Subject: Transfer chamber for air-sensitive SEM samples

Hello,

Our customers study battery electrodes and solid electrolytes, which spoil in air. They need a small vacuum transfer chamber that takes samples from an argon glovebox into a scanning electron microscope. The walk takes up to 10 minutes, with the chamber held any way up. Only the trip to the microscope needs protection.

It must carry four samples, each up to 7 mm across and 1.5 mm thick. In the microscope it has to uncover them by itself and keep them uncovered, because there is no spare feedthrough and nobody can reach in. The lens must be able to work 12 mm above the sample surface. Charge from the beam must drain to the stage.

Closed, it may be 90 mm long, 60 mm wide and 32 mm high above the stage. While it opens, nothing may reach more than 80 mm from the stage axis. The stage carries 250 g. It is a flat plate with a central M4 stud, 5 mm long. The detectors sit differently in each microscope, so the chamber must lock at any heading.

The glovebox pump line is 8 mm plastic tube, which is pulled off before the walk. The user closes the chamber with one gloved finger and no more than 5 N. Someone will lean on it while it is open, so allow for 40 N at the worst spot. The microscope reaches 1e-5 mbar, and the samples give off traces of solvent.

We expect to sell about 100 a year and want to make each for under 700 euros. Our workshop mills, turns, grinds, welds, bends sheet and prints plastics. Regular suppliers do castings, mouldings, springs, coatings and standard vacuum and pneumatic parts.

Please send us a design we can build.

Kind regards,
Product manager, laboratory accessories

---

## What the trip demands

The chamber has four states: pumped in the glovebox, carried in air, opening in the microscope, and open under a careless hand. Heights below are from the stage face.

- **Carried:** the lid seal has a mean diameter of 30.6 mm. One atmosphere on it gives 0.1013 × π/4 × 30.6² = 74.5 N.
- **Opening:** that force disappears as the microscope pumps down. This signal reaches the chamber without a wire, and it is free.
- **Open:** 40 N on the lid's far rim, 49 mm from its pivot, gives 1,960 N mm.

## Letting the air be the latch

| Choice | Taken | Alternative | Why the alternative loses |
|---|---|---|---|
| Holding shut | air pressure | latch | something must release it inside the microscope |
| Opening drive | springs | motor | needs a feedthrough, and a vacuum motor with its drive would take much of the 700 euros |
| Lid motion | lift 1 mm, then swing flat | hinged flap | a flap over a seal 33 mm across stands up some 33 mm; the lens is 12 mm above the samples |
| Closing the port | check valve inside the port | hand valve on the tail | the chamber is already 81 mm long, which leaves 9 mm |
| Body | milled billet | casting | 100 bodies a year must pay for the tooling, and pores can leak |

## From four samples to a 54 mm lid

Four 8 mm recesses on a 13 mm circle span 21 mm. A 1.4 mm rim makes the holder 23.8 mm, and the 26 mm well leaves 1.1 mm around it for gas to leave.

The seal groove ends at radius 16.8. Pivot and springs stay outside it, so no shaft seal is needed. A 1.2 mm web and the 4 mm radius of the lift spring's pocket put the pivot at 22 mm. The pin's seat in the lid adds another 4 mm of radius and a 1 mm wall, so the lid's radius is 27 mm. That wall alone is too thin for a leaning hand, as the check below shows. Lid and body therefore carry a lug of 8 mm radius round the pivot, which makes the wall 4 mm. A lid and body 3 mm larger all round would do the same, but weigh some 30 g more and reach 3 mm further; the lugs add under 2 g.

The lid swings 163 degrees. Its near rim then lies 16.5 mm from the stage axis. The lug turns on the spot and stays 14 mm from the axis, so both are clear of the 13 mm well radius.

## A ring that nothing wipes

The 28 × 2 O-ring stands 0.3 mm proud of a 1.7 mm groove. The lid rises 1 mm before it turns. Pivot play lets it droop 0.05/13.6 × 38 = 0.14 mm at the ring's far side, so about 0.56 mm of clearance remains. Since nothing drags the ring out, a plain square groove and 2% stretch hold it, and no dovetail cutter is needed.

The ring is fluorocarbon of 60 Shore A. Soft silicone would seat more easily, with 36 to 61 N at 24% squeeze, but it lets too much air through for this trip. Fluorocarbon is roughly twice as stiff: at the same squeeze it would take 72 to 122 N and might hold the lid off the metal, as only 74.5 N is available. The groove is therefore deep enough to squeeze it just 14%. The force grows with about the 1.5th power of the squeeze, so the lid should lie on metal at 32 to 54 N.

## Two springs, one pivot

**Lift.** The spring gives 0.32 N/mm × 5.8 mm = 1.9 N with the lid shut. Less about 0.4 N of weight and 0.5 N of friction, 1 N over 735 mm² means release at a difference of about 1.4 kPa.

**Swing.** A left-handed torsion spring has a rate of about 15 N mm per turn. Wound 305 degrees it gives 13 N mm shut, and 6 N mm remain open. Greased friction is estimated at 1.4 N mm.

**Guide.** The bush is 13.6 mm long, nearly the body's height. Pressed at its centre, the lid jams only above a friction of 13.6/(2 × 22) = 0.31. Vacuum grease gives about 0.12.

**Stop.** The springs bring about 23 mJ to the end of the swing: 9.5 N mm mean × 2.84 rad, less friction. A rubber buffer, 1 mm proud of the lid's rim, meets the body's horn before the metal does.

## A valve that fits in the fitting's thread

The bought connector has a G1/8 thread and sits in a socket in the tail. The same threaded hole, cut deeper, takes a poppet, its spring and a retainer. All port steps are therefore cut from one side. The retainer leaves 7.5 mm of thread free for the connector's 6 mm stud.

The spring presses with about 0.02 N on 25 mm² of seat, so the valve opens at about 0.8 kPa and leaves some 8 mbar of argon behind. Once the tube is off, outside air presses the poppet onto its seat.

## Locking at any heading

A flanged adapter screws onto the M4 stud first. The chamber drops over its 15.9 mm post, is turned to suit the detectors and is locked by one M3 cone-point screw. The cone bears on the upper flank of a groove round the post and pulls the chamber down.

## Pieces, materials and processes

| Piece | Material | Process and what it asks |
|---|---|---|
| Body | aluminium 6061-T6 | milled from four sides, anodised; groove and seal face cut together |
| Lid | aluminium 6061-T6 | turned, milled, lapped, anodised; flat underside |
| Pivot pin | stainless 316 | turned, ground, passivated |
| Spring hub | stainless 316 | turned, cross-drilled, tapped, passivated |
| Pivot bush | phosphor bronze | turned and bored in one chucking |
| Sample holder | stainless 316 | turned, recesses milled, passivated |
| Poppet, retainer | PEEK | turned from rod; short, stiff shapes |
| Stage adapter | aluminium 6061-T6 | turned, tapped, not anodised |
| Opening spring | stainless spring steel 301 | wire, coiled and bent |
| Lift and valve springs | stainless 304 | coiled, closed ends |
| Buffer | FKM | cut from cord |

Bought parts are the push-in connector with its release collar, three FKM O-rings and two stainless set screws.

A loading plate for the glovebox comes in the box: an aluminium disc, 150 mm across and 8 mm thick, with an M4 stud standing 5 mm proud at its centre and a second stage adapter screwed onto it. The chamber is locked on it for loading, as on the stage.

The holder's seat and the body's sole and bore are masked in anodising, so charge can pass from holder to body to adapter to stage.

## Putting it together

1. Press the bush into the body from below.
2. Build poppet, seat ring, spring and retainer as a cartridge. Screw it in with the tail down, then add the port ring and connector.
3. Screw in the holder, then lay in the lid ring and lift spring.
4. Press pin and buffer into the lid. Grease the pin and lower the lid.
5. From below, add the slack torsion spring and the hub. With the lid open, wind the hub 142 degrees and tighten its screw.
6. Fit and lock the adapter.

## Check against the brief

- **Closed size:** met. 81 × 57 × 27 mm of the 90 × 60 × 32 allowed, and 28 mm high with the lid lifted.
- **Reach while opening:** met, 70.5 mm of the 80 allowed from the stage axis.
- **Mass:** met by estimate. 200 g nominal, and 214 g of the 250 with the adapter; to be confirmed by weighing.
- **Samples:** met. Recesses are 8 mm across for samples of 7, with 2 mm from their floor to the lid for 1.5 mm of thickness.
- **12 mm working distance:** met. Over the thinnest sample the lens is at 31 mm and the lifted lid's top at 28 mm.
- **8 mm tube, M4 stud, any heading:** met. The connector is made for 8 mm tube, the adapter's thread is 6.3 mm long for the 5 mm stud, and its groove runs all round.
- **Opens by itself and stays open:** to be tested; the spring forces above allow it. Fluorocarbon can cling to the lid after a long squeeze, and only about 1 N is spare to part them, so test it after days shut as well.
- **Closing force:** to be tested. About 2.4 N at the lid's centre brings it to the ring. The 2.6 N left squeezes the ring by only about 0.04 mm, and this must seal well enough all round for the pump to draw the lid down.
- **40 N on the open lid:** open until the pin head is relieved as below, then to be tested. The pin sees 1,960/11.9 = 165 MPa, well under cold-drawn 316's yield of at least 310. A 1 mm wall round the pressed pin head would carry an estimated 200 MPa before anyone leans on the lid, against a yield of 240. In the lug's 4 mm wall the press fit causes a tension of about 95 MPa and the push another 70, together 165 MPa. But the lowest 0.6 mm of the pin head sits below the lug, in a wall of 1 mm or less, where 200 and 70 MPa pass the yield. Relieve the head there and rework the sum for the 4.0 mm of seat left before release; if it fails, the seat must be longer or the lug larger. The bush's seat in the body lies wholly within its lug and fares much as the lid's 4 mm wall does. Pressure in both seats uses up most of what is left, so look for play in the pivot after the test. The same push tips the chamber over its 32 mm foot with 40 × (70.5 − 16) = 2,180 N mm, which post, M3 screw and M4 stud must hold. The glovebox has no such stud, and the adapter stays on the stage. There the loading plate takes over: its rim is 75 mm from the axis, beyond the open lid's 70.5 mm at any heading.
- **Carried any way up:** met for the lid, where 74.5 N of air holds against up to 54 N from the squeezed ring and 2.3 N of spring and weight. Open for the samples: they must be taped down, as the recesses alone don't hold them. Please tell us whether your users can do that; if not, the holder needs clips.
- **10 minute trip:** to be tested. Air through a silicone lid ring is estimated at 20 mbar an hour, so about 3 mbar per trip, a third of it oxygen. Fluorocarbon lets through less than a fiftieth of that, so under 0.1 mbar per trip. Its light squeeze forgives less dirt and fewer scratches, so measure the pressure rise over the full 10 minutes.
- **1e-5 mbar and solvent:** to be tested. Blind holes are vented, and the only grease lies outside the seal. Fluorocarbon swells in ketones and esters, so please name the solvents before the rings are ordered.
- **Charge drain:** to be tested by a continuity check.
- **700 euros:** not costed. No motor, no moulds, a square groove and a standard connector serve it. The loading plate counts towards the sum.

Three other limits stay open until you have agreed to them or asked for a change. The lid opens during roughing, so the samples meet the rest of that pump-down. There is no vent: to reopen a pumped chamber, the user pumps the glovebox's antechamber around it. The lid's stop still jolts, so samples need taping down.

The model that follows shows the chamber on the microscope's stage, so the loading plate isn't in it. Please order the plate along with the chamber, from the sizes given above.

design.py (build123d, millimetres) builds the pieces and their assembly, and ends with product, the parts list, where each made piece names the folder of its shop programs. Its other words: bodies: what moves as one, the first standing still; joins: how the copies of a body hold; joints: a tree, each at 0 in the pose drawn; after: joints that move first; holds_by: the pair that keeps a setting, or hand, or load; flexible: thin and springy; stops: copies that meet at the end of a range; springs: their two ends; order: each copy with the way it comes from, and how far; show: about six seconds of the product at work; comes_out: pulls right out; yearly: how many are made in a year; spec: the ratings, loads, sizes and flows of such a product; turn: leaves its place by turning; fills: oil, gas, sand, potting or vacuum in a vessel, not drawn.

FILE: design.py
"""SEM sample vacuum transfer chamber: air pressure holds the lid shut, and springs lift it and swing it aside when the microscope pumps down."""
from build123d import *


# Body and lid
LID_R, LID_T = 27, 6
TAIL_X, HORN_X, HORN_R = 52.5, 15, 0.6
LID_GAP, EDGE, BREAK = 0.2, 0.3, 0.2
HEEL_X, HEEL_R = 37.5, 4
HEEL_Z, BELLY_Z, FACE_Z = 1.5, 6, 21  # the adapter keeps the heel clear of the stage
DECK_Z = FACE_Z + LID_T
RAMP_W, RAMP_H = 2, 0.6  # lead-in that spares the O-ring if the lid is pressed down too soon
HARD_STOP, OPEN, SHUT = -167.5, -163, 0.5  # the rim meets the horn, the buffer meets it, the rim meets the deck's wall
BUFFER_D, BUFFER_HOLE, BUFFER_DEPTH, BUFFER_PROUD, BUFFER_Z, BUFFER_ANGLE = 3.5, 3.3, 4, 1, 2.8, 125  # 90 Shore A
BLEED_D = 1  # vents a blind hole

# Compartment and holder
WELL_D, WELL_DEPTH = 26, 9.5
LID_CORD, GROOVE_ID, GROOVE_W, GROOVE_DEPTH = 2, 28.6, 2.5, 1.7  # O-ring 28 x 2 of 60 Shore A, dry, stretched 2%, squeezed 14%
HOLDER_D, HOLDER_T, HEADROOM = 23.8, 3, 1.5
SEAT_D, SEAT_Z = 10, FACE_Z - HEADROOM - HOLDER_T  # the pedestal that the holder is screwed down on
STUD_D, STUD_PITCH, STUD_L, RELIEF_D, RELIEF_W = 4, 0.7, 5, 3, 1.1  # M4
STUD_THREAD_L, STUD_CORE, STUD_CORE_L, STUD_SINK = 6.8, 3.3, 7.9, 5.2
RECESS_D, RECESS_DEPTH, RECESS_PCD, RECESSES = 8, 0.5, 13, 4
NOTCH_D = 4  # for the tweezers that turn and lift it

# Pivot: the pin turns and slides in a long bush, in PFPE vacuum grease
PIVOT = (0, 22)
LUG_R, LUG_Z, LUG_T = 8, 0.8, 4.7  # thickens the wall round the pivot; on the lid it lies between the two turned edges
WINDOW_D, HEAD_SUNK = 7.3, 1
HEAD_SEAT, HEAD_GRIP, HEAD_T = 8, 0.015, 4.8  # ground to suit its seat, and pressed into the lid up to its lip
HEAD_Z = DECK_Z - HEAD_SUNK - HEAD_T
FLOAT = 1  # the lid's lift until the hub meets the bush, over three times what the O-ring stands proud
PIN_BORE, PIN_PLAY = 5, 0.05
PIN_Z = HEEL_Z + 0.2  # with the lid shut, pin and hub stay clear of the bench that boss and heel stand on
PIN_L = DECK_Z - HEAD_SUNK - PIN_Z
HUB_D, HUB_T, HUB_L, HUB_BORE, HUB_PLAY = 10, 3.1, 4.5, 3.5, 0.03
HUB_SCREW, HUB_PITCH, HUB_SCREW_L, HUB_SCREW_TIP, HUB_KEY = 2, 0.4, 3, 1.5, 0.9  # ISO 4026 M2 x 3
BUSH_SEAT, BUSH_GRIP, ARBOR_D, FLANGE_D, FLANGE_T, BUSH_Z = 7, 0.02, 6.2, 8, 0.5, 13.1  # BUSH_Z: where its flange seats
BUSH_FOOT, BUSH_TOP = PIN_Z + HUB_L + FLOAT, FACE_Z - 0.2
LIFT_POCKET_D, LIFT_POCKET_Z = 8, FACE_Z - 3.5
LIFT_SPRING_D, LIFT_WIRE, LIFT_COILS, LIFT_SPRING_FREE = 7.6, 0.45, 3, 9.5  # 1.9 N shut and 1.6 lifted, against 0.4 N of weight
POCKET_D, SLOT_W = 8.4, 3.4
WIRE, COIL_R, COIL_PITCH, COIL_TURNS, LEG_L = 0.5, 3.55, 0.65, 10.5, 6
TANG_R, TANG_L, TANG_HOLE = 1, 2.5, 0.7
WIND_UP = 305  # degrees of preload when shut (13 N mm; 6 when open)
SLOT_OFFSET = COIL_R + WIRE / 2 - SLOT_W / 2

# Port and check valve, on one axis along x
PORT_Z = 15
SOCKET_D, SOCKET_DEPTH = 15, 18.5  # its floor is the flat sealing face of ISO 16030
TUBE_D, FITTING_D, FITTING_L, FITTING_THREAD_L, FITTING_KEY = 8, 13.8, 17.5, 6, 5
COLLAR_D, COLLAR_T, COLLAR_STROKE = 12, 1.5, 1
SHOULDER_X = TAIL_X - SOCKET_DEPTH
COLLAR_X = SHOULDER_X + FITTING_L + COLLAR_STROKE
PORT_D, PORT_PITCH, PORT_CORE, PORT_THREAD_L = 9.73, 0.907, 8.8, 14.5  # ISO 228 G1/8
PORT_FREE = 7.5  # full thread left for a fitting's stud, ISO 16030
GLAND_D, GLAND_DEPTH = 12.4, 0.75  # in the fitting's shoulder: O-ring 10 x 1, squeezed 25%
PASSAGE_D, CONE_D, CONE_X = 3.5, 6.2, 15  # 90 degree seat with its apex at CONE_X
VALVE_FLOOR_X = CONE_X + CONE_D / 2
WEB_T, RETAINER_THREAD_L, SKIRT_D, VALVE_BORE = 2.5, 5, PORT_CORE - 0.2, 7.2
RETAINER_X = SHOULDER_X - PORT_FREE - WEB_T
SKIRT_L = RETAINER_X - VALVE_FLOOR_X
GUIDE_D, GUIDE_SINK = 2, 2.4
VENT_D, VENT_PCD, VENTS = 1.3, 5.2, 6
SEAT_RING_ID, SEAT_CORD, LIFT = 3, 1.5, 1.5
NOSE_D, LIP_D, ROOT_D, POPPET_D, SPIGOT_D, STEM_D = 2, 4, 3.1, 5.6, 2.7, GUIDE_D - 0.08
GROOVE_AT, BACK_AT, POPPET_END = 2.25, 4.75, 12.5  # along the poppet from its cone's apex
STOP_AT = RETAINER_X - CONE_X - LIFT
VALVE_SPRING_D, VALVE_WIRE, VALVE_COILS = 3.2, 0.15, 9
VALVE_SPRING_L = RETAINER_X - CONE_X - BACK_AT
VALVE_SPRING_FREE = 5.1  # cracks at 0.8 kPa

# Stage adapter: it is screwed onto the stage first; the chamber is set over it and locked at any heading
FOOT_D, BOSS_BORE, BOSS_DEPTH = 32, 16, 5
CHANNEL_W, CHANNEL_DEPTH = 2, 0.5  # vents the boss's bore
POST_D, POST_TOP = BOSS_BORE - 0.1, HEEL_Z + BOSS_DEPTH - 0.2
STAGE_THREAD = 4  # M4 stud of a screw-on SEM stage
SCREW_D, SCREW_L, SCREW_TIP, SCREW_KEY, SCREW_Z = 3, 8, 0.7, 1.5, 4.2  # ISO 4027 M3 x 8
VEE_DEPTH, VEE_ROOT = 1.3, 0.6  # the screw's cone bears on the upper flank only, and draws the chamber down
VEE = [(POST_D / 2, SCREW_Z + VEE_DEPTH), (POST_D / 2 - VEE_DEPTH, SCREW_Z),
       (POST_D / 2 - VEE_DEPTH, SCREW_Z - VEE_ROOT), (POST_D / 2, SCREW_Z - VEE_ROOT - VEE_DEPTH)]

UP, DOWN = (Align.CENTER, Align.CENTER, Align.MIN), (Align.CENTER, Align.CENTER, Align.MAX)
BUFFER_AT = Rot(Z=BUFFER_ANGLE) * Pos(LID_R - BUFFER_DEPTH, 0, BUFFER_Z) * Rot(Y=90)


def ends(piece):
    """The lowest and the highest edges."""
    levels = piece.edges().group_by(Axis.Z)
    return levels[0] + levels[-1]


def on_port(x):
    return Pos(x, 0, PORT_Z) * Rot(Y=90)


def tail(start):
    """The elliptical tail's plan, from x = start to its tip."""
    with BuildSketch() as plan:
        Ellipse(TAIL_X, LID_R, rotation=180)
        split(bisect_by=Plane.YZ.offset(start))
    return plan.sketch


def make_body():
    with BuildPart() as body:
        with BuildSketch(Plane.XY.offset(BELLY_Z)):
            Circle(LID_R)
            split(bisect_by=Plane.YZ, keep=Keep.BOTTOM)
            add(tail(0))
            with Locations(PIVOT):
                Circle(LUG_R)
        extrude(amount=FACE_Z - BELLY_Z)
        with BuildSketch(Plane.XY.offset(FACE_Z)) as deck:
            add(tail(HORN_X))
            Circle(LID_R + LID_GAP, mode=Mode.SUBTRACT)
            fillet(deck.vertices().group_by(Axis.X)[0].sort_by(Axis.Y)[1:3], HORN_R)
            swung = Vector(PIVOT) - Vector(PIVOT).rotate(Axis.Z, HARD_STOP)
            with Locations(swung, (swung.X, -swung.Y)):  # the outer corners are blunted to fit the open lid's rim
                Circle(LID_R, mode=Mode.SUBTRACT)
        extrude(amount=LID_T)
        with BuildSketch(Plane.XY.offset(HEEL_Z)) as heel:
            add(tail(HEEL_X))
            fillet(heel.vertices().group_by(Axis.X)[0], HEEL_R)
            Circle(FOOT_D / 2)  # boss that takes the adapter
        extrude(amount=BELLY_Z - HEEL_Z)
        chamfer(ends(body), EDGE)  # belly, seal face and the larger mouths are also broken in milling

        # Compartment, holder seat and seal groove
        with Locations((0, 0, FACE_Z - WELL_DEPTH)):
            Cylinder(WELL_D / 2, WELL_DEPTH, align=UP, mode=Mode.SUBTRACT)
            Cylinder(SEAT_D / 2, WELL_DEPTH - HEADROOM - HOLDER_T, align=UP)
        with Locations((0, 0, SEAT_Z)):
            CounterSinkHole(STUD_D / 2, STUD_SINK / 2, STUD_THREAD_L, 90)
            Hole(STUD_CORE / 2, STUD_CORE_L)
        with BuildSketch(Plane.XY.offset(FACE_Z)):
            Circle(GROOVE_ID / 2 + GROOVE_W)
            Circle(GROOVE_ID / 2, mode=Mode.SUBTRACT)
        extrude(amount=-GROOVE_DEPTH, mode=Mode.SUBTRACT)

        # Pockets for both springs, the bush seat between them, and a slot for the opening spring's leg
        with Locations((*PIVOT, FACE_Z)):
            CounterBoreHole(BUSH_SEAT / 2, LIFT_POCKET_D / 2, FACE_Z - LIFT_POCKET_Z)
        with BuildSketch(Plane((*PIVOT, BELLY_Z))):
            Circle(POCKET_D / 2)
            with Locations((-LEG_L / 2, -SLOT_OFFSET)):
                SlotCenterToCenter(LEG_L, SLOT_W)
        extrude(amount=BUSH_Z - BELLY_Z, mode=Mode.SUBTRACT)

        # Bore for the adapter, its vent and its set screw
        with Locations((0, 0, HEEL_Z)):
            Cylinder(BOSS_BORE / 2, BOSS_DEPTH, align=UP, mode=Mode.SUBTRACT)
            Box(CHANNEL_W, FOOT_D + 2, CHANNEL_DEPTH, align=UP, mode=Mode.SUBTRACT)
        with Locations(Pos(Z=SCREW_Z) * Rot(Y=-90)):
            Cylinder(SCREW_D / 2, FOOT_D / 2 + 1, align=UP, mode=Mode.SUBTRACT)

        # Connector socket; behind it thread, valve bore, seat and passage
        with Locations(on_port(SHOULDER_X)):
            Cylinder(SOCKET_D / 2, SOCKET_DEPTH + 1, align=UP, mode=Mode.SUBTRACT)
            Hole(PORT_D / 2, PORT_THREAD_L)
            Hole(PORT_CORE / 2, SHOULDER_X - VALVE_FLOOR_X)
        with Locations(on_port(VALVE_FLOOR_X)):
            CounterSinkHole(PASSAGE_D / 2, CONE_D / 2, VALVE_FLOOR_X - WELL_D / 2 + 1, 90)
    return body.part


def make_lid():
    with BuildPart() as lid:
        with Locations((*PIVOT, LUG_Z)):
            Cylinder(LUG_R, LUG_T, align=UP)
        chamfer(ends(lid), BREAK)
        with BuildSketch(Plane.XZ):
            Polygon((0, 0), (LID_R - RAMP_W, 0), (LID_R, RAMP_H), (LID_R, LID_T - EDGE), (LID_R - EDGE, LID_T), (0, LID_T), align=None)
        revolve()
        with Locations(Pos(PIVOT) * Rot(X=180)):
            CounterBoreHole(WINDOW_D / 2, HEAD_SEAT / 2, LID_T - HEAD_SUNK)
        chamfer(lid.faces().sort_by(Axis.Z)[-1].inner_wires()[0].edges(), BREAK)
        with Locations(BUFFER_AT):  # vented hole for the buffer
            Cylinder(BUFFER_HOLE / 2, BUFFER_DEPTH + 1, align=UP, mode=Mode.SUBTRACT)
            Cone(0, BUFFER_HOLE / 2, 0.3 * BUFFER_HOLE, align=DOWN, mode=Mode.SUBTRACT)
        with Locations(BUFFER_AT.position):
            Cylinder(BLEED_D / 2, BUFFER_Z, align=DOWN, mode=Mode.SUBTRACT)
    return lid.part


def make_buffer():  # a length of cord in the lid's rim, which meets the horn before the metal does
    with BuildPart() as buffer:
        Cylinder(BUFFER_D / 2, BUFFER_DEPTH + BUFFER_PROUD, align=UP)
    return buffer.part


def make_pivot_pin():  # turns and lifts with the lid
    with BuildPart() as pin:
        with Locations((0, 0, PIN_L)):
            Cylinder((HEAD_SEAT + HEAD_GRIP) / 2, HEAD_T, align=DOWN)
            Cylinder((PIN_BORE - PIN_PLAY) / 2, PIN_L - HUB_L, align=DOWN)
        chamfer(ends(pin), BREAK)
        Cylinder((HUB_BORE - HUB_PLAY) / 2, HUB_L, align=UP)
        chamfer(pin.edges().sort_by(Axis.Z)[0], BREAK)
    return pin.part


def make_pivot_bush():  # guides the pin over nearly the body's height, and is the arbor of both springs
    with BuildPart() as bush:
        Cylinder((BUSH_SEAT + BUSH_GRIP) / 2, LIFT_POCKET_Z - BUSH_Z, align=UP)
        chamfer(bush.edges().sort_by(Axis.Z)[-1], BREAK)
        Cylinder(FLANGE_D / 2, FLANGE_T, align=DOWN)
        with Locations((0, 0, BUSH_FOOT - BUSH_Z)):
            Cylinder(ARBOR_D / 2, BUSH_TOP - BUSH_FOOT, align=UP)
        chamfer(ends(bush), BREAK)
        Hole(PIN_BORE / 2)
    return bush.part


def spring_path():
    """From the leg in the body, down the coil, to the tang in the hub."""
    ahead, down = Vector(TANG_R, 0).rotate(Axis.Z, 360 * COIL_TURNS), Vector(0, 0, -1)
    coil = Helix(COIL_PITCH, COIL_TURNS * COIL_PITCH, COIL_R).rotate(Axis.Z, -90).mirror(Plane.XY)
    with BuildLine() as path:
        Line(coil @ 0 - Vector(LEG_L, 0), coil @ 0)
        add(coil)
        bend = TangentArc(coil @ 1, coil @ 1 + ahead + down * TANG_R, tangent=ahead)
        Line(bend @ 1, bend @ 1 + down * TANG_L)
    return path.wire()


def make_opening_spring():  # left-handed, so that shutting the lid winds it tighter
    path = spring_path()
    with BuildPart() as spring:
        with BuildSketch(Plane(path @ 0, z_dir=path % 0)):
            Circle(WIRE / 2)
        sweep(path=path)
    return spring.part


def make_spring_hub():  # winds the opening spring from below, centres its last turn and stops the lid's lift
    tang = spring_path() @ 1
    with BuildPart() as hub:
        Cylinder(HUB_D / 2, HUB_T, align=UP)
        chamfer(ends(hub), BREAK)
        Cylinder(ARBOR_D / 2, HUB_L, align=UP)
        chamfer(hub.edges().sort_by(Axis.Z)[-1], BREAK)
        Hole(HUB_BORE / 2)
        with Locations((tang.X, tang.Y)):
            Hole(TANG_HOLE / 2)
        with Locations(Pos(Z=HUB_T / 2) * Rot(Y=90)):
            Cylinder(HUB_SCREW / 2, HUB_D, align=UP, mode=Mode.SUBTRACT)
    return hub.part


def make_sample_holder():
    with BuildPart() as holder:
        with Locations((0, 0, -STUD_L)):
            Cylinder(STUD_D / 2, STUD_L - RELIEF_W, align=UP)
        chamfer(holder.edges().sort_by(Axis.Z)[0], (STUD_D - RELIEF_D) / 2)
        Cylinder(RELIEF_D / 2, RELIEF_W, align=DOWN)
        Cylinder(HOLDER_D / 2, HOLDER_T, align=UP)
        chamfer(holder.edges().group_by(SortBy.LENGTH)[-1], BREAK)
        Hole(BLEED_D / 2)
        with Locations((0, 0, HOLDER_T)):
            with PolarLocations(RECESS_PCD / 2, RECESSES, 180 / RECESSES):
                Hole(RECESS_D / 2, RECESS_DEPTH)
            with PolarLocations(HOLDER_D / 2, 2):
                Hole(NOTCH_D / 2)
    return holder.part


def make_poppet():
    steps = [(LIP_D, GROOVE_AT), (ROOT_D, GROOVE_AT + SEAT_CORD), (POPPET_D, BACK_AT), (SPIGOT_D, STOP_AT), (STEM_D, POPPET_END)]
    with BuildPart() as poppet:
        with Locations((0, 0, NOSE_D / 2)):
            Cone(NOSE_D / 2, LIP_D / 2, (LIP_D - NOSE_D) / 2, align=UP)
        start = LIP_D / 2
        for d, end in steps:
            with Locations((0, 0, start)):
                Cylinder(d / 2, end - start, align=UP)
            start = end
        chamfer(poppet.edges().sort_by(Axis.Z)[-1], BREAK)
    return poppet.part


def make_valve_spring():
    return make_ring(VALVE_SPRING_D - 2 * VALVE_WIRE, VALVE_SPRING_D, VALVE_SPRING_L)


def make_lift_spring():
    return make_ring(LIFT_SPRING_D - 2 * LIFT_WIRE, LIFT_SPRING_D, HEAD_Z - LIFT_POCKET_Z)


def make_retainer():  # carries poppet and spring; a pin key in two vents screws it in until its skirt seats
    with BuildPart() as retainer:
        with Locations((0, 0, WEB_T)):
            Cylinder(PORT_D / 2, RETAINER_THREAD_L, align=DOWN)
            chamfer(retainer.edges().sort_by(Axis.Z)[0], (PORT_D - SKIRT_D) / 2)
            Cylinder(SKIRT_D / 2, WEB_T + SKIRT_L, align=DOWN)
        chamfer(ends(retainer), BREAK)
        Cylinder(VALVE_BORE / 2, SKIRT_L, align=DOWN, mode=Mode.SUBTRACT)
        with Locations(Rot(X=180)):
            CounterSinkHole(GUIDE_D / 2, GUIDE_SINK / 2, counter_sink_angle=90)
        with PolarLocations(VENT_PCD / 2, VENTS):
            Hole(VENT_D / 2)
    return retainer.part


def make_stage_adapter():
    with BuildPart() as adapter:
        Cylinder(FOOT_D / 2, HEEL_Z, align=UP)
        chamfer(ends(adapter), BREAK)
        Cylinder(POST_D / 2, POST_TOP, align=UP)
        chamfer(adapter.edges().sort_by(Axis.Z)[-1], BREAK)
        with BuildSketch(Plane.XZ):
            Polygon(*VEE, align=None)
        revolve(mode=Mode.SUBTRACT)
        Hole(STAGE_THREAD / 2)
    return adapter.part


def make_connector():
    with BuildPart() as connector:
        Cylinder(FITTING_D / 2, FITTING_L, align=UP)
        chamfer(connector.edges().sort_by(Axis.Z)[0], BREAK)
        with BuildSketch():
            Circle(GLAND_D / 2)
            Circle(PORT_D / 2, mode=Mode.SUBTRACT)
        extrude(amount=GLAND_DEPTH, mode=Mode.SUBTRACT)
        Cylinder(PORT_D / 2, FITTING_THREAD_L, align=DOWN)
        chamfer(ends(connector), 0.5)
        with Locations((0, 0, FITTING_L)):
            CounterBoreHole(TUBE_D / 2 + 0.1, TUBE_D / 2 + 1, 6, 16)
        with BuildSketch():
            RegularPolygon(FITTING_KEY / 2, 6, major_radius=False)
        extrude(amount=FITTING_THREAD_L, both=True, mode=Mode.SUBTRACT)
    return connector.part


def make_release_collar():
    with BuildPart() as collar:
        Cylinder(COLLAR_D / 2, COLLAR_T, align=UP)
        fillet(ends(collar), 0.5)
        Cylinder(TUBE_D / 2 + 0.95, 5.5, align=DOWN)
        Hole(TUBE_D / 2 + 0.1)
    return collar.part


def make_o_ring(bore, cord):  # drawn unsqueezed
    with BuildPart() as ring:
        Torus((bore + cord) / 2, cord / 2)
    return ring.part


def make_ring(bore, outside, length):
    with BuildPart() as ring:
        Cylinder(outside / 2, length, align=UP)
        Hole(bore / 2)
    return ring.part


def make_set_screw(d, length, tip, key):
    with BuildPart() as screw:
        Cylinder(d / 2, length, align=DOWN)
        chamfer(screw.edges().sort_by(Axis.Z)[0], (d - tip) / 2)
        with BuildSketch():
            RegularPolygon(key / 2, 6, major_radius=False)
        extrude(amount=-key, mode=Mode.SUBTRACT)
    return screw.part


SPRING_AT = Vector(*PIVOT, BUSH_Z - FLANGE_T - WIRE / 2)

if __name__ == "__main__":
    assembly = Compound(children=[
        Location() * make_body(),  # Body-1
        Pos(0, 0, FACE_Z) * make_lid(),  # Lid-1
        Pos(0, 0, FACE_Z) * BUFFER_AT * make_buffer(),  # Buffer-1
        Pos(*PIVOT, BUSH_Z) * make_pivot_bush(),  # Pivot bush-1
        Pos(*PIVOT, PIN_Z) * make_pivot_pin(),  # Pivot pin-1
        Pos(*PIVOT, LIFT_POCKET_Z) * make_lift_spring(),  # Lift spring-1
        Pos(SPRING_AT) * make_opening_spring(),  # Opening spring-1
        Pos(*PIVOT, PIN_Z) * make_spring_hub(),  # Spring hub-1
        Pos(*PIVOT, PIN_Z + HUB_T / 2) * Rot(Y=90) * Pos(Z=(HUB_BORE - HUB_PLAY) / 2 + HUB_SCREW_L) * make_set_screw(HUB_SCREW, HUB_SCREW_L, HUB_SCREW_TIP, HUB_KEY),  # Pivot screw-1
        Pos(0, 0, FACE_Z - GROOVE_DEPTH + LID_CORD / 2) * make_o_ring(GROOVE_ID, LID_CORD),  # Lid O-ring-1
        Pos(0, 0, SEAT_Z) * make_sample_holder(),  # Sample holder-1
        on_port(CONE_X) * make_poppet(),  # Poppet-1
        on_port(CONE_X + GROOVE_AT + SEAT_CORD / 2) * make_o_ring(SEAT_RING_ID, SEAT_CORD),  # Seat O-ring-1
        on_port(CONE_X + BACK_AT) * make_valve_spring(),  # Valve spring-1
        on_port(RETAINER_X) * make_retainer(),  # Retainer-1
        on_port(SHOULDER_X + GLAND_DEPTH / 2) * make_o_ring(10, 1),  # Port O-ring-1
        on_port(SHOULDER_X) * make_connector(),  # Connector-1
        on_port(COLLAR_X) * make_release_collar(),  # Release collar-1
        Location() * make_stage_adapter(),  # Stage adapter-1
        Pos(-VEE[1][0] - SCREW_TIP / 2 - SCREW_L, 0, SCREW_Z) * Rot(Y=-90) * make_set_screw(SCREW_D, SCREW_L, SCREW_TIP, SCREW_KEY),  # Adapter screw-1
    ])

BLUE = "#1c56b4 anodised aluminium"
FITTING = "push-in fitting G1/8, 6 mm stud, 8 mm tube, round body with hexagon socket, vacuum to 10 bar"
ABOVE, BELOW, BEHIND = [0, 0, 1], [0, 0, -1], [1, 0, 0]
UNSCREWED = round(360 * STUD_L / STUD_PITCH)
product = {
    "name": "SEM sample vacuum transfer chamber",
    "yearly": 100,
    "pieces": {
        "Body": {"folder": "body", "material": "aluminium 6061-T6", "finish": BLUE,
                 "threads": [{"male": False, "d": STUD_D, "pitch": STUD_PITCH, "from": [0, 0, SEAT_Z], "to": [0, 0, SEAT_Z - STUD_THREAD_L]},
                             {"male": False, "d": PORT_D, "pitch": PORT_PITCH, "from": [SHOULDER_X, 0, PORT_Z], "to": [SHOULDER_X - PORT_THREAD_L, 0, PORT_Z]}]},
        "Lid": {"folder": "lid", "material": "aluminium 6061-T6", "finish": BLUE},
        "Pivot bush": {"folder": "pivot_bush", "material": "phosphor bronze", "finish": "bronze"},
        "Pivot pin": {"folder": "pivot_pin", "material": "stainless steel 316", "finish": "stainless steel"},
        "Opening spring": {"folder": "opening_spring", "material": "stainless spring steel 301", "finish": "stainless steel", "flexible": True},
        "Lift spring": {"folder": "lift_spring", "material": "stainless steel 304", "finish": "stainless steel"},
        "Spring hub": {"folder": "spring_hub", "material": "stainless steel 316", "finish": "stainless steel"},
        "Buffer": {"folder": "buffer", "material": "rubber FKM", "finish": "black rubber"},
        "Sample holder": {"folder": "sample_holder", "material": "stainless steel 316", "finish": "stainless steel",
                          "threads": [{"male": True, "d": STUD_D, "pitch": STUD_PITCH, "from": [0, 0, -RELIEF_W], "to": [0, 0, -STUD_L]}]},
        "Poppet": {"folder": "poppet", "material": "PEEK", "finish": "#c4b496 plastic"},
        "Valve spring": {"folder": "valve_spring", "material": "stainless steel 304", "finish": "stainless steel"},
        "Retainer": {"folder": "retainer", "material": "PEEK", "finish": "#c4b496 plastic",
                     "threads": [{"male": True, "d": PORT_D, "pitch": PORT_PITCH, "from": [0, 0, WEB_T - RETAINER_THREAD_L], "to": [0, 0, WEB_T]}]},
        "Stage adapter": {"folder": "stage_adapter", "material": "aluminium 6061-T6", "finish": "aluminium"},
        "Connector": {"bought": FITTING, "material": "stainless steel 316", "finish": "stainless steel", "grams": 15,
                      "threads": [{"male": True, "d": PORT_D, "pitch": PORT_PITCH, "from": [0, 0, 0], "to": [0, 0, -FITTING_THREAD_L]}]},
        "Release collar": {"bought": FITTING, "material": "acetal (POM)", "finish": "#d0cec8 plastic", "grams": 0.4},
        "Lid O-ring": {"bought": "ORING 28x2", "material": "rubber FKM", "finish": "black rubber"},  # 60 Shore A
        "Seat O-ring": {"bought": "ORING 3x1.5", "material": "rubber FKM", "finish": "black rubber"},  # 60 Shore A, which air pressure squeezes 10%; drawn with the poppet on its stop
        "Port O-ring": {"bought": "ORING 10x1", "material": "rubber FKM", "finish": "black rubber"},
        "Pivot screw": {"bought": "ISO4026 M2x3", "material": "stainless steel 316", "finish": "stainless steel"},
        "Adapter screw": {"bought": "set screw with cone point, ISO 4027 M3 x 8", "material": "stainless steel 316", "finish": "stainless steel", "grams": 0.3,
                          "threads": [{"male": True, "d": SCREW_D, "pitch": 0.5, "from": [0, 0, 0], "to": [0, 0, (SCREW_D - SCREW_TIP) / 2 - SCREW_L]}]},
    },
    "bodies": {
        "body": ["Body-1"],
        "lid": ["Lid-1", "Pivot pin-1", "Buffer-1", "Spring hub-1", "Pivot screw-1"],
        "poppet": ["Poppet-1", "Seat O-ring-1"],
        "collar": ["Release collar-1"],
        "holder": ["Sample holder-1"],
    },
    "joins": [["Pivot pin-1", "Lid-1", "press"], ["Pivot bush-1", "Body-1", "press"], ["Buffer-1", "Lid-1", "press"]],
    "joints": [
        # Drawn pumped out: air pressure holds the lid down against both springs
        {"name": "lid", "type": "turn-slide", "on": "body", "moves": "lid", "at": [*PIVOT, FACE_Z], "axis": ABOVE,
         "range": {"turn": [OPEN, SHUT], "slide": [0, FLOAT]}, "holds_by": "load"},
        {"name": "valve", "type": "slide", "on": "body", "moves": "poppet", "at": [RETAINER_X, 0, PORT_Z], "axis": BEHIND,
         "range": [0, LIFT], "holds_by": "load"},  # suction lifts it, its spring returns it; it may also turn
        {"name": "release", "type": "slide", "on": "body", "moves": "collar", "at": [TAIL_X, 0, PORT_Z], "axis": [-1, 0, 0],
         "range": [0, COLLAR_STROKE]},
        {"name": "holder", "type": "screw", "on": "body", "moves": "holder", "at": [0, 0, SEAT_Z], "axis": ABOVE, "pitch": STUD_PITCH,
         "range": [0, UNSCREWED], "comes_out": True, "after": {"lid.slide": FLOAT, "lid.turn": OPEN}},
    ],
    "stops": [
        {"joint": "lid.turn", "at": OPEN, "between": ["Buffer-1", "Body-1"]},
        {"joint": "lid.turn", "at": SHUT, "between": ["Lid-1", "Body-1"]},
        {"joint": "lid.slide", "at": 0, "between": ["Lid-1", "Body-1"]},
        {"joint": "lid.slide", "at": FLOAT, "between": ["Spring hub-1", "Pivot bush-1"]},
        {"joint": "valve", "at": 0, "between": ["Poppet-1", "Body-1"]},
        {"joint": "valve", "at": LIFT, "between": ["Poppet-1", "Retainer-1"]},
        {"joint": "release", "at": COLLAR_STROKE, "between": ["Release collar-1", "Connector-1"]},
        {"joint": "holder", "at": 0, "between": ["Sample holder-1", "Body-1"]},
    ],
    "springs": [
        {"copy": "Opening spring-1", "from": ["body", list(SPRING_AT + spring_path() @ 0)], "to": ["lid", list(SPRING_AT + spring_path() @ 1)]},
        {"copy": "Lift spring-1", "from": ["body", [*PIVOT, LIFT_POCKET_Z]], "to": ["lid", [*PIVOT, HEAD_Z]]},
        {"copy": "Valve spring-1", "from": ["poppet", [CONE_X + BACK_AT, 0, PORT_Z]], "to": ["body", [RETAINER_X, 0, PORT_Z]]},
    ],
    "order": [
        {"put": ["Body-1"]},
        {"put": ["Pivot bush-1"], "from": BELOW, "travel": 22},
        {"group": "valve", "steps": [{"put": ["Poppet-1"]}, {"put": ["Seat O-ring-1"], "from": [-1, 0, 0], "travel": 6},
                                     {"put": ["Valve spring-1"], "from": BEHIND, "travel": 10}, {"put": ["Retainer-1"], "from": BEHIND, "travel": 10}]},
        {"put": ["@valve"], "from": BEHIND, "travel": 40},  # tail down, so that the poppet stays in its guide
        {"put": ["Port O-ring-1"], "from": BEHIND, "travel": 25},
        {"put": ["Connector-1", "Release collar-1"], "from": BEHIND, "travel": 30},
        {"put": ["Sample holder-1"], "from": ABOVE, "travel": 20},
        {"put": ["Lid O-ring-1"], "from": ABOVE, "travel": 12},
        {"put": ["Lift spring-1"], "from": ABOVE, "travel": 12},
        {"group": "lid", "steps": [{"put": ["Lid-1"]}, {"put": ["Pivot pin-1"], "from": BELOW, "travel": 8},
                                   {"put": ["Buffer-1"], "from": list(BUFFER_AT.z_axis.direction), "travel": 6}]},
        {"put": ["@lid"], "from": ABOVE, "travel": 28},  # pin and spring ends greased
        {"put": ["Opening spring-1"], "from": BELOW, "travel": 14},  # slack, its leg in the slot
        {"put": ["Spring hub-1"], "from": BELOW, "travel": 8},  # over the tang, up to the pin's shoulder
        {"put": ["Pivot screw-1"], "from": BEHIND, "travel": 5},  # with the lid open, its key turns the hub by WIND_UP + OPEN and then tightens it
        {"put": ["Stage adapter-1"], "from": BELOW, "travel": 10},
        {"put": ["Adapter screw-1"], "from": [-1, 0, 0], "travel": 22},
    ],
    "show": [
        {"move": {"valve": LIFT}, "seconds": 0.3},  # pumped out
        {"move": {"valve": 0, "release": COLLAR_STROKE}, "seconds": 0.3},  # tube off
        {"move": {"release": 0, "lid.slide": FLOAT}, "seconds": 0.4},  # the microscope pumps down
        {"move": {"lid.turn": OPEN}, "seconds": 1.5},
        {"move": {"holder": UNSCREWED}, "seconds": 1},  # samples changed
        {"move": {"holder": 0}, "seconds": 1},
        {"move": {"lid.turn": 0}, "seconds": 1.5},  # shut by hand
        {"move": {"lid.slide": 0, "valve": LIFT}, "seconds": 0.3},  # a finger presses the lid on its ring, and the pump draws it down
        {"move": {"valve": 0}, "seconds": 0.2},
    ],
    "fills": [{"in": "Body-1", "of": "vacuum", "litres": 0.0035}],  # about 8 mbar of argon stay behind the check valve
    "spec": {
        "size": [LID_R + COLLAR_X + COLLAR_T, LID_R + PIVOT[1] + LUG_R, DECK_Z], "grams": 200,  # nominal; 214 with the stage adapter
        "vacuum": ["Body-1", "Lid-1"], "mbar": 1e-5, "bake_c": 60, "range_c": [15, 40], "meets": ["argon"],  # mbar: in the microscope
        "wetted": ["Body-1", "Lid-1", "Lid O-ring-1", "Sample holder-1", "Poppet-1", "Seat O-ring-1",
                   "Valve spring-1", "Retainer-1", "Port O-ring-1", "Connector-1"],
        "mates": [["Body-1", "G1/8", [SHOULDER_X, 0, PORT_Z], BEHIND], ["Stage adapter-1", "M4", [0, 0, 0], BELOW],
                  ["Connector-1", "push-in socket for 8 mm tube", [COLLAR_X + COLLAR_T, 0, PORT_Z], BEHIND]],
        "loads": [{"on": "Lid-1", "newtons": 75, "way": BELOW, "at": [0, 0, DECK_Z]},  # one atmosphere within the seal
                  {"joint": "lid.turn", "newtons": 50}],  # a finger at the rim, against a stop
        "flows": [{"of": "argon", "bar": 1, "in": [WELL_D / 2 - 2, 0, PORT_Z], "out": [TAIL_X, 0, PORT_Z],
                   "open": {"valve": LIFT}, "shut": {"valve": 0}, "bore": 2}],
    },
}
